We want to add a small belt-driven electric slide to our range for machine builders, who bolt it into pick-and-place and packing machines. Plan on 3,000 a year. It has to move 6 kg lying flat over a 200 mm stroke and reach 1,000 mm/s within that stroke. Customers' controllers are set up for 48 mm of travel per motor turn, 24 V DC and 50 W running, and they need position feedback. With the power off, the table must stay put against a 30 N push.

Space is tight: 520 mm long including the cable exits, 75 mm wide, and the table face no more than 45 mm above the machine bed. Only over the last 100 mm at one end can you go up, to 170 mm. Keep it under 3 kg. The beds are already tapped for four M5 screws at 365 x 52 mm, and the tooling plates need four M5 threads at 55 x 55 mm. Builders also clip 4 mm round magnetic switches into the side. It lives indoors among paper dust and the odd chip, with no washdown.

Repeatability should be ±0.1 mm and side play no more than 0.1 mm, and a fitter must be able to take up wear without unbolting the slide. The end point at the motor end should be adjustable. If a controller runs away at full speed with the full load, the slide should stop at either end without damage. I'd like to build it for about €250, tooling included. How you make it and who supplies it is up to you.

**Design reasoning**

## What the numbers ask for

At 48 mm a turn, 1,000 mm/s is 1,250 rpm. To reach that speed and stop again within 200 mm, the table needs at least v²/s = 1²/0.2 = 5 m/s². The moving mass is 6 kg of load, about 0.25 kg of table and about 0.6 kg for the rotor's inertia. I estimate friction at 16 N, so the drive must give 6.85 x 5 + 16 = 50 N.

A runaway carries ½ x 6.3 x 1² = 3.15 J into a stop, before the rotor's share and any push from a motor that still drives.

## Where the motor can go

A 16-tooth pulley of 3 mm pitch gives exactly 48 mm a turn, with no gearbox. Its pitch radius is 7.64 mm, so 50 N needs 0.38 N m. A NEMA 23 stepper with 0.55 N m at peak gives 72 N. With its brake and encoder it is 54 + 38 + 14 = 106 mm long, and that decides the layout.

| Choice | Option | Verdict |
|---|---|---|
| Motor | Upright over one end | Chosen: 154 mm high, inside the 170 mm allowed there |
| | Across the body | 106 mm against 75 mm of width |
| | In line, with bevel gears | 389 + 106 = 495 mm before the gears and pulley have any room |
| Guide | Acetal shoes in extruded V tracks | Chosen: no added rail, and play can be set |
| | Ball rail and carriage | Stiffer, but a costly bought part against the €250 aim |
| Drive pulley | Overhung on the motor shaft | 160 N of belt pull, 15.5 mm from the flange, is about twice the side load that motors of this size usually allow |
| | Supported below as well | Chosen: one 688 bearing in the pulley cover |

With an upright shaft the belt runs on edge, its two strands side by side. That suits a low body: it is 30 mm high and the table face is at 40 mm.

## A body that is also the guide

The body is one 333 mm extrusion with the V tracks inside. Its length adds up from a 19.75 mm bumper, 1 mm of overrun, the stroke, an 88.5 mm guide shoe and 23.75 mm for the stop at the motor end. Steel would add over 1 kg and break the mass limit.

The load and table put about 61 N on two shoes with some 5.5 mm of flank each: 61 / (2 x 88 x 5.5) = 0.06 MPa. At 1 m/s that is low enough for greased acetal, if the load sits centrally.

The flanks slope at 20°. A play of 0.015 mm on each gives 2 x 0.015 / tan 20° = 0.08 mm sideways. Two gib screws in one wing of the table set it through a steel shim. With the table at home, a 1.5 mm key reaches them through holes in the switch groove, so wear is taken up on the machine.

A stainless band closes the body's slot, held down by two magnet strips. It rises over a saddle inside the table, and the table's end pieces guide it down again.

## Keeping the belt in mesh

Each strand is set to 80 N, above the 72 N peak. The idler runs in a fork that an M5 bolt pulls back from the end face, so belt tension is set from outside.

A stalled motor can pull 1.1 / 0.00764 = 144 N and slacken a strand. A wall on the pulley cover therefore stands no more than 0.8 mm behind the belt up to its rounded rim, less than the 1.17 mm tooth height, so teeth cannot climb out. The cover has slotted screw holes and centres itself on the tail bearing before it is tightened.

## Holding, and sensing position

The motor is bought with a power-off brake of 0.28 N m, which is 0.28 / 0.00764 = 36.6 N at the table. A 200-line code wheel gives 800 counts a turn, or 0.06 mm a count. Magnets in the table's wings work the side switches. No cable moves with the table.

## Stopping a runaway

At the idler end two TPU bumpers take 3.15 J in about 6.5 mm. As a linear spring that is 2 x 3.15 / 0.0065 = 1 kN. The next contact, the belt holder against the end block, is 8 mm away.

At the motor end an adjustable bar carries two buffered bolts that reach the table's metal. Buffers 6.5 mm long would take 3.15 J in 3 mm, which gives 2.1 kN as a linear spring. Urethane stiffens as it is squeezed, so I size the bolts and the bar for 2.9 kN. At full stroke the bar backs onto the motor end block.

The rotor adds 0.3 J, and a motor that still drives, at 144 N, about 0.5 J. Those short buffers would then need 3 x √(3.95 / 3.15) = 3.4 mm, and push harder than 2.9 kN. The buffers are therefore 8.5 mm long. Squeezed by the same share, they take 3.15 x 8.5 / 6.5 = 4.1 J in 3.9 mm at the same force, against 3.15 + 0.3 + 0.144 x 3.9 = 4.0 J.

The table's end pieces are 8 mm long, so that 4.5 mm of buffer travel is free before one meets the bar; at 9.5 mm there would be only 3 mm. The dust band still has room to come down: where the end piece's wall begins, it is within 0.04 mm of lying flat, and passes under with over 0.1 mm to spare.

## How the pieces are made at 3,000 a year

| Pieces | Material | Process and what it asks |
|---|---|---|
| Body, table, lock cover | 6063-T6 | Extruded, milled, anodised; constant sections |
| Belt clamp, pulley holder | 6063-T6 | Sawn slices of an extrusion; only holes and one channel left to cut |
| End blocks, motor mount, pulley cover | A380 | Die-cast with drafted walls; joints and bores machined |
| Guide plates, saddle, band holders | Acetal | Moulded; it slides well |
| Motor cover, encoder cap | PC-ABS | Moulded, drafted, thin walls |
| Bumpers; grommet | TPU; CR rubber | Moulded |
| Pulleys | 6063-T6 | Toothed bar, turned; flanges staked on |
| Collar; idler shaft; bushes | 11SMnPb30; 420; brass | Turned; the shaft is hardened and ground |
| Belt holders | DC01 | Laser-cut, one bend, zinc-plated |
| Shims; dust band | 304; 301 | Laser-cut |
| Blanking plate | 5052 | Laser-cut, anodised |
| Band stoppers; pulley flanges | 301; 5052 | Stamped |
| Stroke adjuster; its nuts | 6061; C45 | Milled; sawn and tapped |
| Encoder board | FR4 | Etched and fitted with its components |

Bought: motor with brake, belt, bearings, code wheel, magnets, buffered stop bolts, leads, plugs, cable ties, dowels and screws.

## Getting the belt in, and the leads out

The idler unit goes into the end block with the open belt round it, and the strands drop in through the body's slot. The table slides in from the motor end, each belt end being clamped before it enters the body. Then come the stop bar, motor end block, mount and motor. The mount is open below, so the belt's loop is laid over the pulley from there before the pulley cover goes on. The lock cover, leads, encoder and dust band follow, and the motor cover snaps on last.

The two leads leave through one rubber grommet and end in latching plugs under the snap-on motor cover. A lead can be changed without opening the motor.

## Check against the brief

| Target | Verdict |
|---|---|
| 200 mm stroke, 48 mm a turn | Met |
| 6 kg, 1,000 mm/s within the stroke | To be tested: 50 N needed, 72 N expected; friction and torque at speed are estimates |
| 24 V, 50 W running | 24 V met; power to be tested: with an estimated 15 W lost in motor and brake, about 16 + 15 = 31 W at steady speed, but 50 + 15 = 65 W at the end of the run-up, and the buyer must still say if the controllers allow that |
| Hold 30 N unpowered | Met by the brake's rating: 36.6 N |
| 520 x 75 mm, table at 45, motor end at 170 | Met: 468 x 65, 40 and 154 mm, the tall end 79 of its 100 mm, leads excluded; their bend in the 21 mm left has to be worked out |
| 3 kg | Met: 2.5 kg |
| Bed and tooling threads, 4 mm switches | Met for fit: 365 x 52 and 55 x 55 mm, groove 4.3 mm; the pull of the magnets on the switches to be tested |
| ±0.1 mm repeatability, position feedback | Feedback met; repeatability to be tested, as belt stretch adds to the 0.06 mm count |
| 0.1 mm side play, set in place | Adjustment met; 0.08 mm as set, to be tested along the whole track |
| Adjustable end point | Met: the bar clamps along the body's two T-slots |
| Runaway without damage | To be tested at the idler end, once a firmer bumper is worked out, as this one needs 7.8 of 8 mm; to be tested at the motor end at full stroke: 3.9 of 4.5 mm needed; missed at the motor end with the end point moved in, by the bar's grip |
| Dust | To be tested; the band does not keep out water |
| €250 | Not costed: prices at 3,000 a year, with tooling, must be gathered before release; the plain guide, castings, extrusions and single bought motor-brake unit serve it |

With the end point moved in, the miss is the bar's clamping. Away from the end block, two M3 screws hold it by friction alone. At about 2 kN each and a friction of 0.2 on two faces, that is 1.6 kN against 2.9 kN, so the bar can slide. Before release, metal distance pieces must fill the gap between the bar and the motor end block, so that the block takes the blow; without them, builders who shorten the stroke must limit speed or load. The model doesn't have these pieces yet: how they are held down on the body's shoulders, and how long they can be before they buckle, has to be worked out.

A full-speed stop with 6 kg must be tested at the motor end, at full stroke and with the distance pieces. Squeezed from 8.5 to 4.6 mm, the buffers there swell to about 6.5 x √(8.5 / 4.6) = 8.8 mm across, but have only 8.2 mm between the body and the roof of the table's end piece. They can spread sideways, yet they will press on both and may push harder than 2.9 kN. Either that roof must be raised or the force of the confined buffers worked out first, and the test must cover the end piece, the bolts and the bar. It must be tested at the idler end too: there the rotor adds 0.3 J and the motor about 1.1 J, and the bumpers need 6.5 x √(4.55 / 3.15) = 7.8 of their 8 mm. That is too close for an estimate, so a firmer bumper has to be worked out before release. The sum must allow for the track, about 9.5 mm high at the bumpers' middle, where they would swell to 8 x √(19.75 / 11.95) = 10.3 mm.

The two key holes stay open to the track, so the dust test must cover them.

design.py (build123d, millimetres) builds the pieces and their assembly, and ends with product, the parts list, where each made piece names the folder of its shop programs. Its other words: bodies: what moves as one, the first standing still; joins: how the copies of a body hold; joints: a tree, each at 0 in the pose drawn; stops: copies that meet at the end of a range; couples: gears, screws, belts and cables; cables: drawn only; order: each copy with the way it comes from, and how far; show: about six seconds of the product at work; bends: pressed aside as the other moves; in_place: wound, tied or threaded where it sits; carries: the load of its use; yearly: how many are made in a year; spec: the ratings, loads, sizes and flows of such a product; drives: what moves each axis; tools: tool points with their payload. Part 1 of 2:

FILE: design.py
"""Belt-driven electric slide, size 25: 200 mm stroke, 48 mm lead, motor on top, with lock and stroke adjuster."""
from math import cos, pi, radians, sin, tan

from build123d import *


# ---- Layout: x from the idler end to the motor, z up from the machine bed
STROKE, OVERRUN, LEAD = 200, 1, 48
WIDTH, HEIGHT, TABLE_TOP = 64, 30, 40
END_L, BODY_L, MOTOR_END_L = 39, 333, 17
HALF = WIDTH / 2
MOTOR_END_X = END_L + BODY_L
MOUNT_X = MOTOR_END_X + MOTOR_END_L
MOTOR_X = MOUNT_X + HALF
TABLE_X, BELT_Z = 304, 14.5
IDLER_X = 29.5

# ---- Threads and holes
PITCH = {3: 0.5, 4: 0.7, 5: 0.8}
CLEAR = {3: 3.4, 4: 4.5, 5: 5.5}
CAP_HEAD = {3: (5.5, 2.5), 4: (7, 3), 5: (8.5, 4)}  # ISO 4762: head, key
LEAD_IN, DRILL_POINT = 0.3, 140
DOWEL_D, DOWEL_TIGHT, DOWEL_SLIP, REAM_DRILL = 4, 3.98, 4.03, 3.8

# ---- Body
CROWN_Y, SHOULDER_Y, SHOULDER_Z, EDGE_BEVEL = 14, 24, 28, 2
ROOM_Y, ROOM_FLOOR, ROOM_ROOF, SLOT_Y = 15, 2.5, 27, 6.5
TRACK_KNEE, TRACK_Y, TRACK_MOUTH, TRACK_FLANK = 17, 24, 11, 20  # V tracks
STRIP_Y, STRIP_W, STRIP_T, STRIP_BED = 9.5, 3, 1, 0.2  # rolled flush into a bed of glue
T_SLOT_Y, T_MOUTH, T_WIDE, T_FLOOR, T_ROOF = 26.5, 3.4, 6.4, 23, 26.5  # for the stroke adjuster's nuts
SWITCH_Y, SWITCH_D, SWITCH_NECK, SWITCH_MOUTH = 28.4, 4.3, 3.2, 5.6  # for 4 mm round switches
ENTRY_W, ENTRY_L, ENTRY_R = 4.5, 26, 10  # the neck is opened at the idler end, where a switch is laid in
SUPPORT_Y, SUPPORT_LIP, SUPPORT_Z = 27, 1.5, (2, 3.2, 7.6)  # groove for side supports: floor, lip, roof
PORT_Y, PORT_LOW, PORT_HIGH, PORT_SLIT = 19, 5, 23.5, 1.6
SCREW_PORTS = [(-PORT_Y, PORT_HIGH), (PORT_Y, PORT_LOW)]
DOWEL_PORTS = [(PORT_Y, PORT_HIGH), (-PORT_Y, PORT_LOW)]
SIDE_PORTS = [(-PORT_Y, BELT_Z), (PORT_Y, BELT_Z)]  # bumpers and mount screws
PORT_THREAD, PORT_DRILL = 13, 8

# ---- Die-cast blocks
DRAFT, CORE_DRAFT, CAST_STOCK = 1, 1.3, 0.5  # the upright walls lean to leave the die
BLOCK_HALF, BLOCK_R, END_BLEND, STEP_X = 32.5, 3, 1, 24
FOOT_X, FOOT_Y, FOOT_SEAT_D, FOOT_SEAT_DEEP = 15.5, 26, 9, 3  # M5 screws into the machine bed
PORT_SEAT_D, PORT_SEAT_X, BOLT_SEAT_D, BOLT_SEAT_X = 7.5, 4.5, 9.5, 5.4
POCKET_W, POCKET_H, POCKET_X = 22, 23, 7
WAY_W, WAY_STOCK, WAY_GAP, WAY_SIDE_GAP, WAY_CUT_R, WAY_X, WAY_LEAD_IN = 8, 0.2, 20.2, 19, 5, 7.5, 0.8  # four ways guide the pulley holder
CORE_TOP, CORE_Y = 26, (13.3, 16, 22, 30)
END_CORE_X, FOOT_BOSS = (7, 33.5), 9
MOTOR_END_CORE_X, WINDOW_W, WINDOW_H = (4.5, 10.5), 22, 22
ARCH_W, ARCH_H = 23, 23  # lets the belt into the mount
MOUNT_WALL, MOUNT_FLANGE, DECK_Z = 2.5, 5, 25.5
BOSS_D, BOSS_Z, MOUNT_REAM, MOUNT_DRILL = 8.5, 21, 3.5, 4
TAIL_BEARING, TAIL_SEAT_D, TAIL_Z, TAIL_FLOAT = (8, 16, 5), 16.02, 2, 0.5  # 688, on the motor pulley's journal, free endwise in its seat
LID_Z, LID_T, LID_Y, LID_FRONT, LID_GAP = 3.5, 2.5, 29.3, -26.3, 0.6  # pulley cover
LID_SCREW_R, LID_SLOT, LID_BOSS_D, LID_THREAD = 26.8, 3.6, 6.5, 7  # the slots let it centre itself on the tail bearing
LID_SCREWS = [(0, -LID_SCREW_R), (LID_SCREW_R, 0), (0, LID_SCREW_R)]
LID_TOP, LID_SEAT_Y = LID_Z + LID_T, LID_Y + 0.4
CUP_R, CUP_Z, KEEPER_GAP, KEEPER_T = 12, (0.3, 7.6), 0.5, 2.2  # the keeper stands closer to the belt's back than a tooth is high
# The two bumpers, Shore A 93, stop 6 kg from 1000 mm/s in 6.5; the belt clamp has 9 of room to the idler.
BUMPER_D, BUMPER_PEG_D, BUMPER_PEG_L, BUMPER_BARB_D, BUMPER_NECK_L = 8, 4, 9, 4.8, 6.2

# ---- Table
TABLE_L, TABLE_GAP, LOAD_PITCH = 85, 1, 55
SOCKET_D, SOCKET_DEEP, TABLE_MID_Z = 8, 4, 34.5
PLATE_OPEN, PLATE_W, PLATE_T, PLATE_Z, PLATE_PLAY = 37, 39, 1, 37.6, 0.3
BAND_WAY_Y, BRIDGE_X, BRIDGE_Z, NECK_Y = 13.7, 22, 33.5, 5.5
YOKE_Y, YOKE_LOW, YOKE_TOP, TUNNEL_Y, TUNNEL_Z = 14.2, 9, 25.5, 10.5, 22
BAY_Y, BAY_Z, MILL_R = 14.4, 29, 3.5  # bays for the band's ramps
CLAMP_BAY_X = 34  # from here on the yoke's roof is open for the belt clamps
WING_Y, WING_T, WING_ROOT_Y, WING_ROOT_T = 21, 5, 16, 5.6  # milled to thickness beyond the root
WING_LAND_Y, WING_TIP_T = 18.5, 4.8  # relieved beyond the land, so that the guide plate grips near its rim and keeps its V
GUIDE_L, GUIDE_WALL, GUIDE_GRIP = 88.5, 1.6, 0.1
SHIM_L, SHIM_W, SHIM_T = TABLE_L - 0.4, 4.7, 0.8
GIB_X, GIB_GAP, GIB_L, GUIDE_PLAY = 30, 0.6, 8, 0.015  # two gib screws in the rear wing set this play on each flank, 0.08 across the table
KEY_HOLE, SHIM_HOLE = 2.5, 1.9  # at home, a 1.5 key reaches them through body, guide plate and shim
KEY_WAYS = [(TABLE_X - END_L + x, HALF, BELT_Z) for x in (-GIB_X, GIB_X)]
WING_TIPS = {-1: -WING_Y, 1: WING_Y - GIB_GAP}
WING_STEPS = {"land": (WING_ROOT_Y, WING_T), "relief": (WING_LAND_Y, WING_TIP_T)}
GUIDE_Y = WING_Y + SHIM_T
HOLDER_THREAD = 8.5
MAGNET_L, MAGNET_W, MAGNET_SLOT = 8, 3, 3.1  # its poles lie along the stroke
SADDLE_L, SADDLE_W, SADDLE_T, SADDLE_RAIL, SADDLE_LUG, SADDLE_PLAY = 52, 26.8, 1.5, 1.2, 2, 0.25
HOLDER_L, HOLDER_R, HOLDER_BLEND, HOLDER_WALL, HOLDER_ROOM_Y, HOLDER_SCREW_Y = 8, 1.5, 1.2, 2, 21.5, 26.5
HOLDER_SEAT_D, HOLDER_SEAT_X, HOLDER_RIB, HOLDER_RIB_PITCH = 6.5, 4.5, 1.2, 8
BUMPER_L = TABLE_X - STROKE - OVERRUN - GUIDE_L / 2 - END_L

# ---- Dust band and stroke adjuster
BAND_W, BAND_T, WIPER_Z = 23, 0.1, 30.3
BAND_FLAT, BAND_R, BAND_RAMP = 45, 25, 13  # over the saddle
BAND_LIFT = BRIDGE_Z + SADDLE_T - HEIGHT
STOPPER_L, STOPPER_W, STOPPER_T, STOPPER_SCREW_Y = 8, 36, 1, 14
STOPPER_R, STOPPER_THREAD = 1, 6
STOPPER_X = (8, MOTOR_END_X + MOTOR_END_L / 2)
BAND_ENDS = (STOPPER_X[0] - STOPPER_L / 2 - TABLE_X, STOPPER_X[1] + STOPPER_L / 2 - TABLE_X)
ADJUSTER_L, ADJUSTER_Y, ADJUSTER_TOP, EAR_Y, EAR_Z = 12, 20, 38.5, 31, 31.5
ADJUSTER_X = MOTOR_END_X - ADJUSTER_L / 2  # at full stroke its ears bear on the motor end block
# Two stop bolts reach through the band holder to the table's metal; their buffers stop 6 kg from 1000 mm/s in 3.9, with the motor still driving. The band holder has 4.5 of room to the adjuster.
STOP_Y, STOP_Z, STOP_BOLT_L, STOP_FLATS, STOP_WINDOW, BUFFER_D, BUFFER_L = 17, 33.8, 10, 5.5, 8, 6.5, 8.5
STOP_HEAD = MOTOR_END_X - ADJUSTER_L - BUFFER_L - OVERRUN - TABLE_X - TABLE_L / 2
NUT_L, NUT_W, NUT_T = 10, 6, 3

# ---- Belt drive: HTD 3M, 9 wide
BELT_PITCH, BELT_W, BELT_BACK, BELT_TOOTH, BELT_TOOTH_R, CORD_LINE = 3, 9, 1.24, 1.17, 0.85, 0.38
TEETH = LEAD // BELT_PITCH
PITCH_R = LEAD / (2 * pi)
PULLEY_R = round(PITCH_R - CORD_LINE, 2)
BACK_R = PULLEY_R + BELT_BACK
GROOVE_R, GROOVE_DEEP, TIP_R, PULLEY_W = 0.95, 1.3, 0.25, 10
FLANGE_D, FLANGE_BORE, FLANGE_T, HUB_D = 17, 11.9, 0.8, 11.8
COLLAR_BORE, COLLAR_L, NECK_D, NECK_HOLE, SET_SCREW_L = 9.5, 6.5, 9.46, 3.1, 6
HUB_TOP, SET_SCREW_Z = PULLEY_W / 2 + COLLAR_L, (PULLEY_W + COLLAR_L) / 2
BEAD_OUT, BEAD_T = 0.3, 0.4  # staked over each flange
PULLEY_END = PULLEY_W / 2 + FLANGE_T + BEAD_T
NOSE_D, NOSE_END = 9.5, BELT_Z - TAIL_Z - TAIL_BEARING[2]  # shoulder for the tail bearing's inner ring
JOURNAL_D, JOURNAL_END = 8.005, BELT_Z - TAIL_Z  # 8 k5
BORE_DEEP, BORE_DRILL, DRILL_DEEP = 17, 6.2, 17.6
IDLER_BEARING, IDLER_SEAT_D, IDLER_LAND_D = (4, 9, 4), 8.99, 8  # 684, flush with the pulley's ends
IDLER_LAND = 2 * (PULLEY_END - IDLER_BEARING[2])
FORK_H, FORK_GAP, FORK_W, FORK_NOSE, FORK_THROAT, FORK_BACK = 20, 13.4, 18.6, 6, 10, 19.5
SHAFT_D, SHAFT_L = 3.99, 19.8  # it slides in, and the end block's ways shut it in
SPACER_D, SPACER_HOLE, SPACER_BORE, SPACER_EDGE, IDLER_FLOAT = 5.52, 5.5, 4.03, 0.2, 0.1  # pressed into the fork's arms, flush outside
SPACER_L = FORK_H / 2 - PULLEY_END - IDLER_FLOAT
BRACKET_T, BRACKET_R, BRACKET_EDGE_Y, BRACKET_X = 1.5, 1.5, 5, (1, 35)
BRACKET_SCREW_X, RELIEF = (6, 17), 1.5
CLAMP_X, CLAMP_TEETH, CLAMP_H, CLAMP_T, CLAMP_SCREW_Z = 46.5, 6, 19.6, 6, 6.5
CLAMP_WAY, CLAMP_LAND = 10.6, 1.05  # the lands seat on the holder with the belt's back squeezed 15%
CLAMP_L = CLAMP_TEETH * BELT_PITCH + 1

# ---- Motor with its brake behind it, and encoder: NEMA 23 flange and shaft
NEMA_W, NEMA_PITCH, NEMA_PILOT, NEMA_SPIGOT, NEMA_SHAFT, NEMA_FLAT = 56.4, 47.14, 38.1, 1.6, 6.35, 5.8
NEMA_HOLES = [(i * NEMA_PITCH / 2, j * NEMA_PITCH / 2) for i, j in ((-1, -1), (1, -1), (1, 1), (-1, 1))]
FLAT_R = NEMA_FLAT - NEMA_SHAFT / 2
NEMA_SHAFT_L, NEMA_FLAT_L = 20.6, 15
PILOT_BORE, PULLEY_BORE = NEMA_PILOT + 0.04, NEMA_SHAFT + 0.02
BRAKE_L, BRAKE_D, BRAKE_ROOF, FIELD_D, FIELD_L, ARMATURE_T, DISC_T, AIR_GAP = 38, 42, 6, 38, 20, 3, 3, 0.15
COIL_R, COIL_L, SPRING_D, SPRING_L = (9, 15.5), 16, 12, 10
FLANGE_L, FRONT_L, STATOR_L, REAR_L, ROTOR_D = 5, 11, 30, 13, 35
MOTOR_BEARING, BELL_FLOOR = (8, 22, 7), 1  # 608
RECESS, RECESS_R, FLANGE_R, SHAFT_WAY, BELL_HUB_D, BELL_ROOM_D = 9.5, 4.5, 4, 14, 28, 50
POLES, POLE_R, POLE_W, SHOE_W, YOKE_R, TURNS_T, TURNS_W, END_TURNS = 8, 21, 5, 11, 24.5, 4.6, 12, 4
POST_R, POST_D, BRAKE_PLATE_T, BRAKE_HUB_W, BRAKE_HUB_L, DISC_PLAY = 17.4, 2.8, 2.5, 10, 8, 0.06
MOTOR_Z = HEIGHT
MOTOR_L = FRONT_L + STATOR_L + REAR_L
MOTOR_TOP = MOTOR_Z + MOTOR_L
BRAKE_TOP = MOTOR_TOP + BRAKE_L
WINDING_Z = MOTOR_TOP - REAR_L + END_TURNS + 0.5
POWER_X, PHASE_Y, BRAKE_Y = 24.5, 10, -13  # two sockets stand on the rear bell
PHASE_SOCKET, PHASE_PLUG = (10, 15.7, 5), (14, 12.9, 3.2)  # Micro-Fit 3.0, four ways
BRAKE_SOCKET, BRAKE_PLUG = (10, 9.7, 5), (14, 6.9, 3.2)  # Micro-Fit 3.0, two ways
PHASE_WAY, COIL_WAY, COIL_WAY_Z, WIRE_WAY_D = (23, 4), Vector(POWER_X, BRAKE_Y).normalized(), 7, 3.5  # from the sockets to winding and coil
BOARD_W, BOARD_R, BOARD_T, BOARD_BORE, BOARD_HOLE, BOARD_POST = 38, 4, 1.6, 8, 3.2, 2
BOARD_SCREWS = [(-14.5, 14.5), (14.5, -14.5)]
BOARD_Z = BRAKE_TOP + BOARD_POST
HEADER_X, HEADER, HEADER_PLUG = 16, (4, 10.8, 4.2), (5.7, 8.8, 2.8)  # JST GH, six ways
HEADER_GRIP = 0.04
HEADER_Z = BOARD_Z + BOARD_T + HEADER[2] / 2
CODE_D, CODE_T, CODE_TRACK_R, CODE_HUB_D, CODE_HUB_L, CODE_Z = 24, 0.6, 10.8, 11, 4, 7.2
CAP_W, CAP_H, CAP_WALL, CAP_EAR_Y, CAP_EAR_W, CAP_NOTCH = 43, 14, 1.5, 24.8, 6.4, (12, 8)

# ---- Covers and leads
SEAM_Z, COVER_TOP, COVER_R = 76, 154, 5
COVER_DRAFT = 0.5
LOCK_Z = HEIGHT + 0.2  # its two screw ports stand on the motor's flange, and its rim just clears the mount
LOCK_L, COVER_L, PORT_SETBACK = SEAM_Z - LOCK_Z, COVER_TOP - SEAM_Z, MOTOR_Z + FLANGE_L - LOCK_Z
SLIT_PITCH, SLIT_W, SLIT_H, DIMPLE_D, DIMPLE_DEEP, GATE_D = 27, 1, 17, 6, 0.6, 3
LOCK_WALL, LOCK_PORTS, LOCK_SLIT, SETBACK_W = 1.5, NEMA_HOLES[::2], 2.6, 60.6
COVER_END_WALL, COVER_SIDE_WALL, COVER_ROOF = 2, 3, 2.5
LIP_PLAY, LIP_L, LIP_X, TONGUE_W, TONGUE_L = 0.25, 3, 18, 20, 7
BARB_W, BARB, BARB_Z, CATCH_DEEP, CATCH_H, CATCH_Z, CATCH_CUTTER = 10, 0.8, 4, 0.7, 3, 3.8, 10
CATCH_L, CATCH_Y = BARB_W + 1, HALF - LOCK_WALL + CATCH_DEEP - CATCH_CUTTER / 2
NOTCH_W, GROMMET_LIP, GROMMET_T, GROMMET_GRIP, GROMMET_PROUD = 20, 2, 1.5, 0.8, 0.5
HOOD_L, HOOD_WALL, CUFF_L = 10, 2, 5  # the grommet's hood, in which the cores turn upward, and its cuffs round the leads
MOTOR_LEAD_D, MOTOR_LEAD_Z, LOCK_LEAD_D, LOCK_LEAD_Z = 7, 68.5, 4, 51.5
MOTOR_PLUG_X, LOCK_PLUG_X, SLEEVE_L, TAPER_L, BOOT_L, BOOT_W = 491, 545, 20, 22, 34, 20
MOTOR_BOOT_H, LOCK_BOOT_H = 20, 15
JACKET_END, JACKET_T, RIBBON_X, RIBBON_R, TIE_W = 36.5, 0.7, 29.1, 5, 2.5

X, Y, Z = Vector(1, 0, 0), Vector(0, 1, 0), Vector(0, 0, 1)
STANDING = (Align.CENTER, Align.CENTER, Align.MIN)
HANGING = (Align.CENTER, Align.CENTER, Align.MAX)


# ---- Sketch and hole features
def outline(corners):
    """A polygon through (u, v) or (u, v, corner radius)."""
    points = [c[:2] for c in corners]
    if sum(a[0] * b[1] - a[1] * b[0] for a, b in zip(points, points[1:] + points[:1])) < 0:
        points.reverse()
    with BuildSketch() as sketch:
        Polygon(*points, align=None)
        for u, v, radius in (c for c in corners if len(c) == 3):
            fillet(sketch.vertices().sort_by_distance((u, v, 0))[0], radius)
    return sketch.sketch


def symmetric(half):
    """An outline from its right half."""
    return outline(half + [(-c[0], *c[1:]) for c in reversed(half)])


def holes(points, way, d, depth, lead_in=0, pointed=False):
    """Cuts holes from the points along the way, with a chamfered mouth or a drill's point."""
    for point in points:
        mouth = Plane(point, z_dir=way)
        add(Solid.make_cylinder(d / 2, depth, mouth), mode=Mode.SUBTRACT)
        if lead_in:
            add(Solid.make_cone(d / 2 + lead_in, d / 2, lead_in, mouth), mode=Mode.SUBTRACT)
        if pointed:
            add(Solid.make_cone(d / 2, 0, d / 2 / tan(radians(DRILL_POINT / 2)), mouth.offset(depth)), mode=Mode.SUBTRACT)


def blind_threads(points, way, d, depth):
    """Tapped holes, drilled four pitches deeper than the thread."""
    holes(points, way, d, depth)
    holes(points, way, d - PITCH[d], depth + 4 * PITCH[d], pointed=True)


def at_x(x, spots):
    return [(x, y, z) for y, z in spots]


def at_z(z, spots):
    return [(x, y, z) for x, y in spots]


def both_sides(x, y, z):
    return [(x, -y, z), (x, y, z)]


def track_half(y):
    """Half the height of a guide track at y."""
    return TRACK_MOUTH / 2 - max(y - TRACK_KNEE, 0) * tan(radians(TRACK_FLANK))


# ---- Body
def body_section():
    floor, lip, roof = SUPPORT_Z
    with BuildSketch() as grooves:
        with Locations((T_SLOT_Y, (T_FLOOR + T_ROOF) / 2)):
            RectangleRounded(T_WIDE, T_ROOF - T_FLOOR, 0.4)
        with Locations((T_SLOT_Y, SHOULDER_Z)):
            Rectangle(T_MOUTH, 2 * (SHOULDER_Z - T_ROOF))
        with Locations((STRIP_Y, HEIGHT)):
            RectangleRounded(STRIP_W + 0.6, 2 * (STRIP_T + STRIP_BED), 0.3)
        with Locations((SWITCH_Y, BELT_Z)):
            Circle(SWITCH_D / 2)
            reach = HALF - SWITCH_Y
            add(outline([(0, -SWITCH_NECK / 2), (reach - 1.6, -SWITCH_NECK / 2), (reach, -SWITCH_MOUTH / 2),
                         (reach, SWITCH_MOUTH / 2), (reach - 1.6, SWITCH_NECK / 2), (0, SWITCH_NECK / 2)]))
        add(outline([(SUPPORT_Y, floor, 0.5), (HALF - SUPPORT_LIP, floor, 0.5), (HALF - SUPPORT_LIP, lip, 0.4),
                     (HALF, lip), (HALF, roof), (SUPPORT_Y, roof, 0.5)]))
        with Locations((PORT_Y, PORT_LOW), (PORT_Y, PORT_HIGH)):
            Circle((4 - PITCH[4]) / 2)
            Rectangle(PORT_Y - ROOM_Y, PORT_SLIT, align=(Align.MAX, Align.CENTER))
    skin = symmetric([(HALF, 0, 0.5), (HALF, SHOULDER_Z - EDGE_BEVEL, 0.5), (HALF - EDGE_BEVEL, SHOULDER_Z, 0.5),
                      (SHOULDER_Y, SHOULDER_Z), (CROWN_Y, HEIGHT)])
    flank = [(ROOM_Y, 0.6), (TRACK_KNEE, 0.6), (TRACK_Y, 0.6)]
    track = [(y, BELT_Z - track_half(y), r) for y, r in flank] + [(y, BELT_Z + track_half(y), r) for y, r in reversed(flank)]
    room = symmetric([(ROOM_Y, ROOM_FLOOR, 1), *track, (ROOM_Y, ROOM_ROOF, 1), (SLOT_Y, ROOM_ROOF, 0.5), (SLOT_Y, HEIGHT)])
    with BuildSketch() as section:
        add(skin)
        add([room, grooves.sketch, grooves.sketch.mirror(Plane.YZ)], mode=Mode.SUBTRACT)
    return section.sketch


def make_body():
    with BuildPart() as body:
        extrude(Plane.YZ * body_section(), BODY_L, dir=X)
        for x, way in ((0, X), (BODY_L, -X)):
            holes(at_x(x, SCREW_PORTS), way, 4, PORT_THREAD, LEAD_IN)
            holes(at_x(x, DOWEL_PORTS), way, DOWEL_SLIP, PORT_DRILL, LEAD_IN, pointed=True)
        with BuildSketch(Plane.XY.offset(BELT_Z)):  # entries of the switch grooves
            with GridLocations(0, 2 * (SWITCH_Y + ENTRY_R), 1, 2):
                SlotCenterToCenter(2 * ENTRY_L, 2 * ENTRY_R)
        extrude(amount=ENTRY_W / 2, both=True, mode=Mode.SUBTRACT)
        holes(KEY_WAYS, -Y, KEY_HOLE, HALF - TRACK_Y)
    return body.part


# ---- End blocks and motor mount
def foot_holes(x):
    """Two cored, counterbored holes for the screws into the machine bed."""
    seat_z = HEIGHT - FOOT_SEAT_DEEP
    with Locations(*both_sides(x, FOOT_Y, seat_z)):
        Cone(CLEAR[5] / 2, CLEAR[5] / 2 + seat_z * tan(radians(DRAFT)), seat_z, align=HANGING, mode=Mode.SUBTRACT)
        Cone(FOOT_SEAT_D / 2, FOOT_SEAT_D / 2 + 0.2, FOOT_SEAT_DEEP, align=STANDING, mode=Mode.SUBTRACT)


def side_cores(corners):
    """A pair of drafted pockets, open toward the bed."""
    with BuildPart() as cores:
        extrude(outline(corners), CORE_TOP)
        draft(cores.faces() - cores.faces().filter_by(Axis.Z), Plane.XY, CORE_DRAFT)
        fillet(cores.edges().group_by(Axis.Z)[-1], 0.8)
        mirror(about=Plane.XZ)
    return cores.part


def block_skin(x0, x1, height):
    """The drafted outside that the three castings share."""
    with BuildPart() as skin:
        with BuildSketch():
            with Locations(((x0 + x1) / 2, 0)):
                RectangleRounded(x1 - x0, 2 * BLOCK_HALF, BLOCK_R)
        extrude(amount=height, taper=DRAFT)
    return skin.part


def end_block_casting():
    mouth = Plane.YZ.offset(END_L + CAST_STOCK)
    (x0, x1), (y0, _, y2, y3) = END_CORE_X, CORE_Y
    boss0, boss1 = FOOT_X - FOOT_BOSS / 2, FOOT_X + FOOT_BOSS / 2
    shoulders = symmetric([(CROWN_Y, HEIGHT), (SHOULDER_Y, SHOULDER_Z), (WIDTH, SHOULDER_Z), (WIDTH, TABLE_TOP)])
    top, side = WAY_GAP / 2 - WAY_STOCK, WAY_SIDE_GAP / 2 - WAY_STOCK
    quarter = [(side, WAY_W / 2 - 1, 0.5), (POCKET_W / 2, WAY_W / 2 + 1, 2), (POCKET_W / 2, POCKET_H / 2, 2.5),
               (WAY_W / 2 + 1.5, POCKET_H / 2, 2), (WAY_W / 2 - 0.5, top, 0.5)]
    opening = symmetric([(y, -z, r) for y, z, r in reversed(quarter)] + quarter)
    with BuildPart() as pocket:
        extrude(Pos(0, 0, BELT_Z) * (mouth * opening), POCKET_X - END_L - CAST_STOCK)
        draft(pocket.faces() - pocket.faces().filter_by(Axis.X), -mouth, CORE_DRAFT)
        fillet(pocket.edges().group_by(Axis.X)[0], 0.8)
    cores = side_cores([(x0, y0, 1.6), (x1, y0, 1.6), (x1, y3, 1.6), (boss1, y3, 1.6),
                        (boss1, y2, 3.5), (boss0, y2, 3.5), (boss0, y3, 1.6), (x0, y3, 1.6)])
    with BuildPart() as block:
        add(block_skin(0, END_L + 2 * BLOCK_R, HEIGHT))
        fillet(block.edges().group_by(Axis.Z)[-1], END_BLEND)
        split(bisect_by=mouth, keep=Keep.BOTTOM)
        extrude(Plane.YZ.offset(STEP_X) * shoulders, END_L, mode=Mode.SUBTRACT)
        add([pocket.part, cores], mode=Mode.SUBTRACT)
        with Locations(*both_sides(STOPPER_X[0], STOPPER_SCREW_Y, CORE_TOP)):  # bosses of the band stopper's screws
            Cone(2.4, 2.7, 7, align=HANGING)
        foot_holes(FOOT_X)
    return block.part


def make_end_block():
    flange = END_L - END_CORE_X[1] + 1
    with BuildPart() as block:
        add(end_block_casting())
        split(bisect_by=Plane.YZ.offset(END_L), keep=Keep.BOTTOM)
        with BuildSketch(Plane.YZ.offset(WAY_X)):  # ways of the pulley holder
            with Locations((0, BELT_Z)):
                RectangleRounded(WAY_SIDE_GAP, WAY_GAP, WAY_CUT_R)
        extrude(amount=END_L, mode=Mode.SUBTRACT)
        with BuildSketch(Plane.YZ.offset(END_L)):  # their lead-in
            with Locations((0, BELT_Z)):
                RectangleRounded(WAY_SIDE_GAP + 2 * WAY_LEAD_IN, WAY_GAP + 2 * WAY_LEAD_IN, WAY_CUT_R + WAY_LEAD_IN)
        extrude(amount=-2 * WAY_LEAD_IN, taper=45, mode=Mode.SUBTRACT)
        holes([(0, 0, BELT_Z)], X, BOLT_SEAT_D, BOLT_SEAT_X)
        holes([(0, 0, BELT_Z)], X, CLEAR[5], WAY_X)
        holes(at_x(0, SCREW_PORTS), X, PORT_SEAT_D, PORT_SEAT_X)
        holes(at_x(0, SCREW_PORTS), X, CLEAR[4], END_L)
        holes(at_x(END_L, DOWEL_PORTS), -X, DOWEL_TIGHT, flange, LEAD_IN)
        holes(at_x(END_L, SIDE_PORTS), -X, REAM_DRILL, flange, LEAD_IN)
        blind_threads(both_sides(STOPPER_X[0], STOPPER_SCREW_Y, HEIGHT), -Z, 3, STOPPER_THREAD)
    return block.part


def motor_end_casting():
    (x0, x1), (_, y0, y1, _) = MOTOR_END_CORE_X, CORE_Y
    cores = side_cores([(x0, y0, 1.6), (x1, y0, 1.6), (x1, y1, 1.6), (x0, y1, 1.6)])
    with BuildPart() as block:
        add(block_skin(-2 * BLOCK_R, MOTOR_END_L + 2 * BLOCK_R, HEIGHT))
        fillet(block.edges().group_by(Axis.Z)[-1], 0.6)
        split(bisect_by=Plane.YZ.offset(-CAST_STOCK), keep=Keep.TOP)
        split(bisect_by=Plane.YZ.offset(MOTOR_END_L + CAST_STOCK), keep=Keep.BOTTOM)
        with BuildSketch(Plane.YZ.offset(-CAST_STOCK)):  # belt window
            with Locations((0, BELT_Z)):
                RectangleRounded(WINDOW_W, WINDOW_H, 2.5)
        extrude(amount=MOTOR_END_L + 2 * CAST_STOCK, taper=2, mode=Mode.SUBTRACT)
        add(cores, mode=Mode.SUBTRACT)
        foot_holes(MOTOR_END_L / 2)
    return block.part


def make_motor_end_block():
    with BuildPart() as block:
        add(motor_end_casting())
        split(bisect_by=Plane.YZ, keep=Keep.TOP)
        split(bisect_by=Plane.YZ.offset(MOTOR_END_L), keep=Keep.BOTTOM)
        holes(at_x(MOTOR_END_L, SCREW_PORTS), -X, PORT_SEAT_D, PORT_SEAT_X)
        holes(at_x(MOTOR_END_L, SCREW_PORTS), -X, CLEAR[4], MOTOR_END_L)
        holes(at_x(MOTOR_END_L, DOWEL_PORTS), -X, DOWEL_TIGHT, MOTOR_END_L, LEAD_IN)
        holes(at_x(MOTOR_END_L, SIDE_PORTS), -X, 5, MOTOR_END_L / 2, LEAD_IN)
        blind_threads(both_sides(MOTOR_END_L / 2, STOPPER_SCREW_Y, HEIGHT), -Z, 3, STOPPER_THREAD)
    return block.part


def mount_arch():
    opening = symmetric([(ARCH_W / 2, 0), (ARCH_W / 2 - ARCH_H * tan(radians(2)), ARCH_H, 2.5)])
    with BuildPart() as arch:
        extrude(Plane.YZ * opening, WIDTH, dir=-X)
    return arch.part


def mount_casting():
    """A box that is open toward the bed: the belt is laid over the motor pulley from there."""
    top, inner, near = HEIGHT + CAST_STOCK, BLOCK_HALF - MOUNT_WALL, MOUNT_FLANGE - HALF
    hollow = outline([(near, -inner, 1.6), (inner, -inner, 1.6), (inner, inner, 1.6), (near, inner, 1.6)])
    with BuildPart() as boss:  # for a screw of the pulley cover
        with BuildSketch(Plane.XY.offset(DECK_Z)):
            Circle(LID_BOSS_D / 2)
            Rectangle(inner - LID_SCREW_R + 1, LID_BOSS_D, align=(Align.MIN, Align.CENTER))
        extrude(amount=LID_TOP - CAST_STOCK - DECK_Z)
        draft(boss.faces() - boss.faces().filter_by(Axis.Z), Plane.XY.offset(DECK_Z), -CORE_DRAFT)
    with BuildPart() as mount:
        add(block_skin(-HALF - 2 * BLOCK_R, BLOCK_HALF, top))
        split(bisect_by=Plane((-HALF - CAST_STOCK, 0, HEIGHT / 2), z_dir=(1, 0, -tan(radians(DRAFT)))), keep=Keep.TOP)
        extrude(hollow, DECK_Z, taper=CORE_DRAFT, mode=Mode.SUBTRACT)
        fillet(mount.edges().filter_by_position(Axis.Z, DECK_Z - 0.01, DECK_Z + 0.01), 0.8)
        add(mount_arch(), mode=Mode.SUBTRACT)
        with Locations(*at_z(BOSS_Z, NEMA_HOLES)):
            Cone(BOSS_D / 2 - 0.3, BOSS_D / 2, DECK_Z - BOSS_Z, align=STANDING)
        with PolarLocations(LID_SCREW_R, len(LID_SCREWS), -90, 270):
            add(boss.part)
        with Locations((0, 0, DECK_Z)):  # cored for the pilot
            Cone(PILOT_BORE / 2 - CAST_STOCK + 0.2, PILOT_BORE / 2 - CAST_STOCK - 0.2, top - DECK_Z, align=STANDING, mode=Mode.SUBTRACT)
    return mount.part


def make_motor_mount():
    with BuildPart() as mount:
        add(mount_casting())
        split(bisect_by=Plane.YZ.offset(-HALF), keep=Keep.TOP)
        split(bisect_by=Plane.XY.offset(HEIGHT), keep=Keep.BOTTOM)
        holes([(0, 0, HEIGHT)], -Z, PILOT_BORE, HEIGHT - DECK_Z, LEAD_IN)  # NEMA 23 pilot
        holes(at_z(HEIGHT, NEMA_HOLES), -Z, 4, HEIGHT - BOSS_Z, LEAD_IN)
        with PolarLocations(LID_SEAT_Y, len(LID_SCREWS), -90, 270):  # seats of the pulley cover
            Box(LID_BOSS_D, LID_BOSS_D, LID_TOP, align=(Align.MAX, Align.CENTER, Align.MIN), mode=Mode.SUBTRACT)
        blind_threads(at_z(LID_TOP, LID_SCREWS), Z, 3, LID_THREAD)
        holes(at_x(MOUNT_FLANGE - HALF, SIDE_PORTS), X, BOLT_SEAT_D, WIDTH)  # screw seats, and their way in
        holes(at_x(-HALF, SIDE_PORTS), X, CLEAR[5], MOUNT_FLANGE)
        holes(at_x(-HALF, DOWEL_PORTS), X, DOWEL_SLIP, MOUNT_REAM, LEAD_IN)
        holes(at_x(-HALF, DOWEL_PORTS), X, REAM_DRILL, MOUNT_DRILL)
    return mount.part


def pulley_cover_casting():
    (floor, rim), tongue, seat = CUP_Z, ARCH_W / 2 - LID_GAP - 0.2, TAIL_SEAT_D / 2 - CAST_STOCK
    half = [(LID_GAP - HALF, tongue, 1), (LID_FRONT, tongue, 0.8), (LID_FRONT, LID_Y, 2), (LID_Y, LID_Y, 2)]
    inside, top = BACK_R + KEEPER_GAP, BELT_Z + BELT_W / 2
    lean = (top - rim) * tan(radians(CORE_DRAFT))
    wall = outline([(inside, rim), (inside + KEEPER_T, rim), (inside + KEEPER_T - lean, top, 0.6), (inside + lean, top, 0.8)])
    with BuildPart() as keeper:  # round the belt's wrap
        revolve(Plane.YZ * wall, Axis.Z)
        split(bisect_by=Plane((0.1, 0, rim), z_dir=(1, 0, -tan(radians(2)))), keep=Keep.TOP)
    with BuildPart() as cover:
        with BuildSketch(Plane.XY.offset(LID_Z)):
            add(outline(half + [(x, -y, r) for x, y, r in reversed(half)]))
            with PolarLocations(LID_Y, len(LID_SCREWS), -90, 270):
                SlotCenterToCenter(2 * (LID_Y - LID_SCREW_R), LID_SLOT, mode=Mode.SUBTRACT)
        extrude(amount=LID_T)
        draft(cover.faces() - cover.faces().filter_by(Axis.Z), Plane.XY.offset(LID_Z), 2)
        with Locations((0, 0, LID_Z)):  # cup of the tail bearing
            Cone(CUP_R - 1.3, CUP_R - 1, LID_Z - floor, align=HANGING)
            Cone(CUP_R, CUP_R - 0.3, rim - LID_Z, align=STANDING)
        fillet([e for e in cover.edges().filter_by_position(Axis.Z, LID_Z - 0.01, LID_TOP + 0.01) if e.is_closed], 0.8)
        with Locations((0, 0, rim)):
            Cone(seat - 0.2, seat + 0.2, rim - TAIL_Z, align=HANGING, mode=Mode.SUBTRACT)
        add(keeper.part)
    return cover.part


def make_pulley_cover():
    """It shuts the mount from below, carries the tail bearing and keeps the belt in mesh."""
    with BuildPart() as cover:
        add(pulley_cover_casting())
        holes([(0, 0, CUP_Z[1])], -Z, TAIL_SEAT_D, CUP_Z[1] - TAIL_Z + TAIL_FLOAT, 2 * LEAD_IN)
    return cover.part


def make_bumper():
    """Its barb opens behind the end block's flange."""
    profile = outline([(0, -BUMPER_PEG_L), (BUMPER_PEG_D / 2 - 0.5, -BUMPER_PEG_L), (BUMPER_BARB_D / 2, -BUMPER_NECK_L - 0.5),
                       (BUMPER_BARB_D / 2, -BUMPER_NECK_L), (BUMPER_PEG_D / 2, -BUMPER_NECK_L), (BUMPER_PEG_D / 2, 0), (BUMPER_D / 2, 0),
                       (BUMPER_D / 2, BUMPER_L, 1), (0, BUMPER_L)])
    with BuildPart() as bumper:
        revolve(Plane.XZ * profile, Axis.Z)
    return bumper.part


# ---- Table
def table_section():
    under, crown, wing = SHOULDER_Z + TABLE_GAP, HEIGHT + TABLE_GAP, WING_ROOT_T / 2
    groove, lip = PLATE_W / 2 + PLATE_PLAY, PLATE_Z + PLATE_T + PLATE_PLAY
    return symmetric([
        (TUNNEL_Y, TUNNEL_Z, 1), (TUNNEL_Y, YOKE_LOW, 0.5), (YOKE_Y, YOKE_LOW, 0.5), (YOKE_Y, BELT_Z - wing, 1),
        (WING_Y, BELT_Z - wing, 0.8), (WING_Y, BELT_Z + wing, 0.8), (YOKE_Y, BELT_Z + wing, 1),
        (YOKE_Y, YOKE_TOP, 0.8), (NECK_Y, YOKE_TOP, 1), (NECK_Y, crown, 0.8), (CROWN_Y, crown), (SHOULDER_Y, under),
        (HALF, under, 0.5), (HALF, TABLE_TOP, 0.8), (PLATE_OPEN / 2, TABLE_TOP, 0.4), (PLATE_OPEN / 2, lip),
        (groove, lip), (groove, PLATE_Z), (BAND_WAY_Y, PLATE_Z, 0.5), (BAND_WAY_Y, BRIDGE_Z, 0.5)])


def make_table():
    with BuildPart() as table:
        extrude(Plane.YZ * table_section(), TABLE_L / 2, both=True)
        with BuildSketch(Plane.XY.offset(BAY_Z)):
            with Locations((BRIDGE_X + HALF, 0), (-BRIDGE_X - HALF, 0)):
                RectangleRounded(WIDTH, 2 * BAY_Y, MILL_R)
        extrude(amount=TABLE_TOP, mode=Mode.SUBTRACT)
        with BuildSketch(Plane.XY.offset(BELT_Z)):
            with GridLocations(2 * CLAMP_BAY_X + WIDTH, 0, 2, 1):
                RectangleRounded(WIDTH, 2 * TUNNEL_Y, MILL_R)
        extrude(amount=TABLE_TOP, mode=Mode.SUBTRACT)
        with BuildSketch(Plane.YZ):  # flanks of both wings, and the rear wing's tip
            with Locations((0, BELT_Z)):
                for y, thickness in WING_STEPS.values():
                    with GridLocations(2 * (y + WING_T), thickness + WING_T, 2, 2):
                        Rectangle(2 * WING_T, WING_T)
            with Locations((WING_TIPS[1], BELT_Z)):
                Rectangle(WING_T, WING_ROOT_T, align=(Align.MIN, Align.CENTER))
        extrude(amount=TABLE_L / 2, both=True, mode=Mode.SUBTRACT)
        holes([(x, WING_Y, BELT_Z) for x in (-GIB_X, GIB_X)], -Y, 3, WING_Y - TUNNEL_Y)
        for side, tip in WING_TIPS.items():
            with BuildSketch(Plane((0, tip, BELT_Z), x_dir=X, z_dir=-side * Y)):
                SlotCenterToCenter(MAGNET_L, MAGNET_SLOT)
            extrude(amount=MAGNET_W, mode=Mode.SUBTRACT)
            holes(both_sides(side * LOAD_PITCH / 2, LOAD_PITCH / 2, TABLE_TOP), -Z, 5, TABLE_TOP - SHOULDER_Z, LEAD_IN)
            holes([(0, side * HALF, TABLE_MID_Z)], -side * Y, SOCKET_D, SOCKET_DEEP, LEAD_IN, pointed=True)
            blind_threads(both_sides(side * TABLE_L / 2, HOLDER_SCREW_Y, TABLE_MID_Z), -side * X, 3, HOLDER_THREAD)
            holes([(side * x, 0, BRIDGE_Z) for x in BRACKET_SCREW_X], -Z, 4, BRIDGE_Z - TUNNEL_Z)
    return table.part


def make_guide_plate():
    """A V shoe, pressed over one wing of the yoke and shut in by its track: z runs outward from the shim."""
    rim = Plane.XY.offset(TRACK_KNEE - GUIDE_Y)
    with BuildPart() as room:
        for plane, wider in ((rim, 2 * LEAD_IN), (rim.offset(LEAD_IN), 0), (Plane.XY, -GUIDE_GRIP)):
            with BuildSketch(plane):
                Rectangle(TABLE_L + wider, WING_T + wider)
        loft(ruled=True)
    with BuildPart() as plate:
        with BuildSketch(rim):
            Rectangle(GUIDE_L, TRACK_MOUTH - 2 * GUIDE_PLAY)
        with BuildSketch(Plane.XY.offset(GUIDE_WALL)):
            Rectangle(GUIDE_L - 0.2, 2 * (track_half(GUIDE_Y + GUIDE_WALL) - GUIDE_PLAY))
        loft(ruled=True)
        fillet(plate.edges() - plate.edges().group_by(Axis.Z)[0], 0.8)
        add(room.part, mode=Mode.SUBTRACT)
        holes([(x, 0, 0) for x in (-GIB_X, GIB_X)], Z, KEY_HOLE, GUIDE_WALL)
    return plate.part


def make_guide_shim():
    """It backs the guide plate, and spreads the push of the gib screws."""
    with BuildPart() as shim:
        with BuildSketch():
            RectangleRounded(SHIM_L, SHIM_W, 0.5)
        extrude(amount=SHIM_T)
        holes([(x, 0, 0) for x in (-GIB_X, GIB_X)], Z, SHIM_HOLE, SHIM_T)
    return shim.part


def make_band_saddle():
    """It lies astride the table's bridge, shut in by the blanking plate."""
    with BuildPart() as saddle:
        with BuildSketch(Plane.XZ):
            with Locations((0, SADDLE_T - BAND_R)):
                SlotCenterToCenter(BAND_FLAT, 2 * BAND_R)
            Rectangle(SADDLE_L, 2 * SADDLE_T, align=(Align.CENTER, Align.MIN), mode=Mode.INTERSECT)
        extrude(amount=SADDLE_W / 2, both=True)
        with BuildSketch():  # rails beside the band
            with GridLocations(0, SADDLE_W - SADDLE_RAIL, 1, 2):
                Rectangle(2 * BRIDGE_X, SADDLE_RAIL)
        extrude(amount=PLATE_Z - BRIDGE_Z - SADDLE_PLAY, taper=DRAFT)
        with BuildSketch():  # lugs over the bridge's ends
            with GridLocations(2 * (BRIDGE_X + SADDLE_PLAY) + SADDLE_RAIL, 0, 2, 1):
                Rectangle(SADDLE_RAIL, 2 * (BAY_Y - MILL_R) - 2)
        extrude(amount=-SADDLE_LUG, taper=DRAFT)
    return saddle.part


def band_holder_room():
    """The hollow in which the band comes down, open toward the table and the body."""
    mouth = symmetric([(HOLDER_ROOM_Y, YOKE_TOP), (HOLDER_ROOM_Y, PLATE_Z, 1)])
    with BuildPart() as room:
        extrude(Plane.YZ * mouth, HOLDER_L - HOLDER_WALL, taper=DRAFT)
    return room.part


def band_holder_rib():
    with BuildPart() as rib:
        for x, width, height in ((0, HOLDER_RIB - 0.2, PLATE_Z - WIPER_Z - 0.5), (HOLDER_L - HOLDER_WALL, HOLDER_RIB, PLATE_Z - WIPER_Z)):
            with BuildSketch(Plane.YZ.offset(x)):
                with Locations((0, PLATE_Z + 0.5)):
                    Rectangle(width, height, align=(Align.CENTER, Align.MAX))
        loft(ruled=True)
    return rib.part


def make_band_holder():
    section = symmetric([(CROWN_Y + 4, WIPER_Z), (SHOULDER_Y, SHOULDER_Z + TABLE_GAP), (HALF, SHOULDER_Z + TABLE_GAP, HOLDER_R), (HALF, TABLE_TOP - 0.2, HOLDER_R)])
    rib = band_holder_rib()
    with BuildPart() as holder:
        extrude(Plane.YZ * section, HOLDER_L, taper=DRAFT)
        fillet(holder.edges().group_by(Axis.X)[-1], HOLDER_BLEND)
        add(band_holder_room(), mode=Mode.SUBTRACT)
        with GridLocations(0, HOLDER_RIB_PITCH, 1, 3):  # ribs that guide the band
            add(rib)
        with BuildSketch(Plane.YZ.offset(HOLDER_L)):
            with Locations((-HOLDER_SCREW_Y, TABLE_MID_Z), (HOLDER_SCREW_Y, TABLE_MID_Z)):
                Circle(HOLDER_SEAT_D / 2)
        extrude(amount=HOLDER_SEAT_X - HOLDER_L, taper=DRAFT, mode=Mode.SUBTRACT)
        holes(both_sides(0, HOLDER_SCREW_Y, TABLE_MID_Z), X, CLEAR[3], HOLDER_SEAT_X)
    return holder.part


def stop_windows():
    """Two arches, open toward the body."""
    arch = symmetric([(STOP_WINDOW / 2, YOKE_TOP), (STOP_WINDOW / 2, PLATE_Z - 0.15, 3)])
    with BuildPart() as windows:
        extrude(Pos(0, STOP_Y) * (Plane.YZ.offset(HOLDER_L - HOLDER_WALL) * arch), HOLDER_WALL, taper=DRAFT)
        mirror(about=Plane.XZ)
    return windows.part


def make_home_band_holder():
    """The band holder toward the motor, which lets the stop bolts through."""
    with BuildPart() as holder:
        add(make_band_holder())
        add(stop_windows(), mode=Mode.SUBTRACT)
    return holder.part


def make_blanking_plate():
    with BuildPart() as plate:
        with BuildSketch():
            RectangleRounded(TABLE_L - PLATE_PLAY, PLATE_W, 0.5)
        extrude(amount=PLATE_T)
    return plate.part


# ---- Dust band, its stoppers, and the stroke adjuster
def make_dust_band():
    """Spring strip, flat when free."""
    run, lean = BAND_LIFT / tan(radians(BAND_RAMP)), tan(radians(BAND_RAMP / 2))
    faces = []
    for z, crest, foot in ((0, BAND_R, BAND_R + BAND_T), (BAND_T, BAND_R + BAND_T, BAND_R)):
        knee = BAND_FLAT / 2 + crest * lean
        faces.append([(BAND_ENDS[0], z), (-knee - run, z, foot), (-knee, z + BAND_LIFT, crest),
                      (knee, z + BAND_LIFT, crest), (knee + run, z, foot), (BAND_ENDS[1], z)])
    with BuildPart() as band:
        extrude(Plane.XZ * outline(faces[0] + faces[1][::-1]), BAND_W / 2, both=True)
    return band.part


def make_band_stopper():
    with BuildPart() as stopper:
        with BuildSketch():
            RectangleRounded(STOPPER_L, STOPPER_W, STOPPER_R)
        extrude(amount=STOPPER_T)
        holes(both_sides(0, STOPPER_SCREW_Y, 0), Z, CLEAR[3], STOPPER_T)
    return stopper.part


def adjuster_section():
    return symmetric([(CROWN_Y, HEIGHT + 0.6, 5), (SHOULDER_Y, SHOULDER_Z, 1), (EAR_Y, SHOULDER_Z, 0.4),
                      (EAR_Y, EAR_Z, 0.8), (ADJUSTER_Y, EAR_Z, MILL_R), (ADJUSTER_Y, ADJUSTER_TOP, 1)])


def make_stroke_adjuster():
    with BuildPart() as adjuster:
        extrude(Plane.YZ * adjuster_section(), ADJUSTER_L / 2, both=True)
        holes(both_sides(-ADJUSTER_L / 2, STOP_Y, STOP_Z), X, 4, ADJUSTER_L, LEAD_IN)
        holes(both_sides(0, T_SLOT_Y, EAR_Z), -Z, CLEAR[3], EAR_Z - SHOULDER_Z)
    return adjuster.part


def make_adjuster_nut():
    with BuildPart() as nut:
        Box(NUT_L, NUT_W, NUT_T)
        holes([(0, 0, NUT_T / 2)], -Z, 3, NUT_T)
    return nut.part


# ---- Belt drive
def pulley_teeth():
    with BuildPart() as teeth:
        with BuildSketch():
            Circle(PULLEY_R)
            with PolarLocations(PULLEY_R, TEETH):
                SlotOverall(2 * GROOVE_DEEP, 2 * GROOVE_R, mode=Mode.SUBTRACT)
        extrude(amount=PULLEY_W / 2, both=True)
        fillet([e for e in teeth.edges().filter_by(Axis.Z) if e.center().length > PULLEY_R - 0.01], TIP_R)
    return teeth.part


def pulley_end(staked, bore_r):
    """The flange seat from the teeth to the pulley's end: with its bead, or as turned, longer by the bead's metal."""
    seat, face = HUB_D / 2, PULLEY_W / 2
    if staked:
        return [(seat, face), (seat, face + FLANGE_T), (seat + BEAD_OUT, face + FLANGE_T), (seat + BEAD_OUT, PULLEY_END)]
    spare = BEAD_T * ((seat + BEAD_OUT) ** 2 - seat ** 2) / (seat ** 2 - bore_r ** 2)
    return [(seat, face), (seat, round(PULLEY_END + spare, 2))]


def make_motor_pulley(staked=True):
    """A neck for the collar above the teeth; below them the flange's seat, the bearing's shoulder and its journal."""
    neck, nose, journal = NECK_D / 2, NOSE_D / 2, JOURNAL_D / 2
    end = pulley_end(staked, nose)
    low = end + [(nose, end[-1][1]), (nose, NOSE_END), (journal, NOSE_END), (journal, JOURNAL_END - LEAD_IN), (journal - LEAD_IN, JOURNAL_END)]
    hub = outline([(0, -JOURNAL_END), *[(r, -z) for r, z in reversed(low)], (neck, -PULLEY_W / 2),
                   (neck, HUB_TOP - LEAD_IN), (neck - LEAD_IN, HUB_TOP), (0, HUB_TOP)])
    with BuildPart() as pulley:
        add(pulley_teeth())
        revolve(Plane.XZ * hub, Axis.Z)
        holes([(0, 0, HUB_TOP)], -Z, BORE_DRILL, DRILL_DEEP, pointed=True)
        holes([(0, 0, HUB_TOP)], -Z, PULLEY_BORE, BORE_DEEP, LEAD_IN)
        for way in (X, Y):
            holes([(0, 0, SET_SCREW_Z)], way, NECK_HOLE, NECK_D)
    return pulley.part


def make_pulley_collar():
    """The motor pulley's upper flange. Its set screws pass through the pulley's neck, which they key, onto the shaft's flats."""
    with BuildPart() as collar:
        add(ring(COLLAR_BORE, FLANGE_D, COLLAR_L))
        chamfer(collar.edges().filter_by(GeomType.CIRCLE), LEAD_IN)
        for way in (X, Y):
            holes([(0, 0, COLLAR_L / 2)], way, 3, FLANGE_D)
    return collar.part


def make_idler_pulley(staked=True):
    end = pulley_end(staked, IDLER_BEARING[1] / 2)
    top = end[-1][1]
    hub = outline([(0, -top), *[(r, -z) for r, z in reversed(end)], *end, (0, top)])
    with BuildPart() as pulley:
        add(pulley_teeth())
        revolve(Plane.XZ * hub, Axis.Z)
        holes([(0, 0, top)], -Z, IDLER_LAND_D, 2 * top)
        for side in (-1, 1):
            holes([(0, 0, side * top)], -side * Z, IDLER_SEAT_D, top - IDLER_LAND / 2, LEAD_IN)
    return pulley.part


def ring(bore, outside, height):
    with BuildPart() as part:
        with BuildSketch():
            Circle(outside / 2)
            Circle(bore / 2, mode=Mode.SUBTRACT)
        extrude(amount=height)
    return part.part


def make_pulley_flange():
    return ring(FLANGE_BORE, FLANGE_D, FLANGE_T)


def make_pulley_spacer():
    """A bush for the idler's shaft: z runs from the fork's outer face to the bearing's inner ring."""
    with BuildPart() as spacer:
        Cylinder(SPACER_D / 2, SPACER_L, align=STANDING)
        chamfer(spacer.edges().sort_by(Axis.Z)[-1], SPACER_EDGE)
        holes([(0, 0, 0)], Z, SPACER_BORE, SPACER_L, LEAD_IN)
    return spacer.part


def make_pulley_shaft():
    return make_pin(SHAFT_D, SHAFT_L)

def fork_section():
    top, gap = FORK_H / 2, FORK_GAP / 2
    return outline([(-FORK_BACK, -top, 1), (FORK_NOSE, -top, 0.8), (FORK_NOSE, -gap, 0.8), (-FORK_THROAT, -gap, 0.8),
                    (-FORK_THROAT, gap, 0.8), (FORK_NOSE, gap, 0.8), (FORK_NOSE, top, 0.8), (-FORK_BACK, top, 1)])


def make_pulley_holder():
    with BuildPart() as fork:
        extrude(Plane.XZ * fork_section(), FORK_W / 2, both=True)
        for side in (-1, 1):
            holes([(0, 0, side * FORK_H / 2)], -side * Z, SPACER_HOLE, FORK_H / 2, LEAD_IN)
        holes([(-FORK_BACK, 0, 0)], X, 5, FORK_BACK - FORK_THROAT, LEAD_IN)
    return fork.part


def belt_holder_leg():
    """The corners of the upright leg from its bend on, with the ear for the clamp; z = 0 is the middle of the belt."""
    (x0, x1), top, bend = BRACKET_X, CLAMP_H / 2, TUNNEL_Z - BELT_Z - BRACKET_T - BRACKET_R
    heel, tip = CLAMP_X - CLAMP_L / 2, CLAMP_X + CLAMP_L / 2
    return [(x0, bend), (x0, -top, 1), (tip, -top, 1), (tip, top, 1), (heel, top, 1), (heel, bend - RELIEF, 0.9), (x1, bend - RELIEF, 0.9), (x1, bend)]


def make_belt_holder_right():
    """An angle under the yoke's roof, toward the motor: the belt pulls in the plane of its upright leg."""
    (x0, x1), roof, back = BRACKET_X, TUNNEL_Z - BELT_Z, -BACK_R - BRACKET_T
    angle = outline([(BRACKET_EDGE_Y, roof - BRACKET_T), (BRACKET_EDGE_Y, roof), (back, roof, BRACKET_R + BRACKET_T),
                     (back, 0), (-BACK_R, 0), (-BACK_R, roof - BRACKET_T, BRACKET_R)])
    leg = outline(belt_holder_leg())
    with BuildPart() as holder:
        extrude(Plane.YZ.offset(x0) * angle, x1 - x0)
        extrude(Plane.XZ.offset(BACK_R) * leg, BRACKET_T)
        holes([(x, 0, roof) for x in BRACKET_SCREW_X], -Z, CLEAR[4], BRACKET_T)
        holes([(CLAMP_X, back, z) for z in (-CLAMP_SCREW_Z, CLAMP_SCREW_Z)], Y, CLEAR[3], BRACKET_T)
    return holder.part


def make_belt_holder_left():
    with BuildPart() as holder:
        mirror(make_belt_holder_right(), about=Plane.YZ)
    return holder.part


def clamp_section():
    """y = 0 is the tips of the teeth; the lands stand out beyond them."""
    with BuildSketch() as section:
        with Locations((0, -CLAMP_LAND)):
            RectangleRounded(CLAMP_L, CLAMP_T + CLAMP_LAND, 0.4, align=(Align.CENTER, Align.MIN))
            with GridLocations(BELT_PITCH, 0, CLAMP_TEETH, 1):
                SlotOverall(2 * (GROOVE_DEEP + CLAMP_LAND), 2 * GROOVE_R, rotation=90, mode=Mode.SUBTRACT)
        fillet([v for v in section.vertices() if abs(v.Y + CLAMP_LAND) < 0.01 and abs(v.X) < CLAMP_L / 2 - 0.5], TIP_R)
    return section.sketch


def make_belt_clamp():
    with BuildPart() as clamp:
        extrude(clamp_section(), CLAMP_H / 2, both=True)
        Box(CLAMP_L, CLAMP_LAND, CLAMP_WAY, align=(Align.CENTER, Align.MAX, Align.CENTER), mode=Mode.SUBTRACT)
        holes([(0, -CLAMP_LAND, z) for z in (-CLAMP_SCREW_Z, CLAMP_SCREW_Z)], Y, 3, CLAMP_T + CLAMP_LAND)
    return clamp.part


def make_belt():
    """Round the motor pulley (at the origin) and the idler."""
    span, arc = MOTOR_X - IDLER_X, LEAD / 2
    places = []
    for tooth in range(round(2 * (span + arc) / BELT_PITCH)):
        far, along = divmod(tooth * BELT_PITCH, span + arc)
        wrap = Rot(0, 0, min(along, arc) * 360 / LEAD - 90) * Pos(PULLEY_R, max(along - arc, 0))
        places.append(Pos(-span * far, 0) * Rot(0, 0, 180 * far) * wrap)
    with BuildPart() as belt:
        with BuildSketch():
            with Locations((-span / 2, 0)):
                SlotCenterToCenter(span, 2 * BACK_R)
                SlotCenterToCenter(span, 2 * PULLEY_R, mode=Mode.SUBTRACT)
            with Locations(*places):
                SlotOverall(2 * BELT_TOOTH, 2 * BELT_TOOTH_R)
        extrude(amount=BELT_W)
    return belt.part


# ---- Covers
def lock_section():
    with BuildSketch() as section:
        RectangleRounded(WIDTH, WIDTH, COVER_R)
        RectangleRounded(WIDTH - 2 * LOCK_WALL, WIDTH - 2 * LOCK_WALL, COVER_R - LOCK_WALL, mode=Mode.SUBTRACT)
        with Locations(Location(LOCK_PORTS[0], 180), Location(LOCK_PORTS[1])):  # screw ports, in two of the motor's recessed corners
            Circle(CLEAR[4] / 2 + LOCK_WALL)
            Rectangle(HALF - (NEMA_PITCH + LOCK_WALL) / 2, LOCK_WALL, align=(Align.MIN, Align.CENTER))
            Circle(CLEAR[4] / 2, mode=Mode.SUBTRACT)
            Rectangle(CLEAR[4], LOCK_SLIT, align=(Align.MAX, Align.CENTER), mode=Mode.SUBTRACT)
    return section.sketch


def make_lock_cover():
    with BuildPart() as cover:
        extrude(lock_section(), LOCK_L)
        with BuildSketch(Plane.XY.offset(LOCK_L - CATCH_Z)):  # catches for the motor cover
            with Locations((0, -CATCH_Y), (0, CATCH_Y)):
                SlotCenterToCenter(CATCH_L, CATCH_CUTTER)
        extrude(amount=-CATCH_H, mode=Mode.SUBTRACT)
        with BuildSketch(Plane.YZ.offset(HALF)):  # grommet notch
            with Locations((0, LOCK_L)):
                SlotCenterToCenter(2 * (SEAM_Z - LOCK_LEAD_Z), NOTCH_W, rotation=90)
        extrude(amount=-LOCK_WALL, mode=Mode.SUBTRACT)
        with BuildSketch():  # the ports end above the motor's flange
            RectangleRounded(SETBACK_W, SETBACK_W, COVER_R - 1)
        extrude(amount=PORT_SETBACK, mode=Mode.SUBTRACT)
    return cover.part


def motor_cover_skin():
    with BuildPart() as skin:
        with BuildSketch():
            RectangleRounded(WIDTH, WIDTH, COVER_R + 0.5)
        extrude(amount=COVER_L, taper=COVER_DRAFT)
        fillet(skin.edges().group_by(Axis.Z)[-1], COVER_R - 0.5)
        with BuildSketch(Plane.XY.offset(COVER_L)):  # dimple round the gate
            Circle(DIMPLE_D / 2)
            Circle(GATE_D / 2, mode=Mode.SUBTRACT)
        extrude(amount=-DIMPLE_DEEP, mode=Mode.SUBTRACT)
    return skin.part
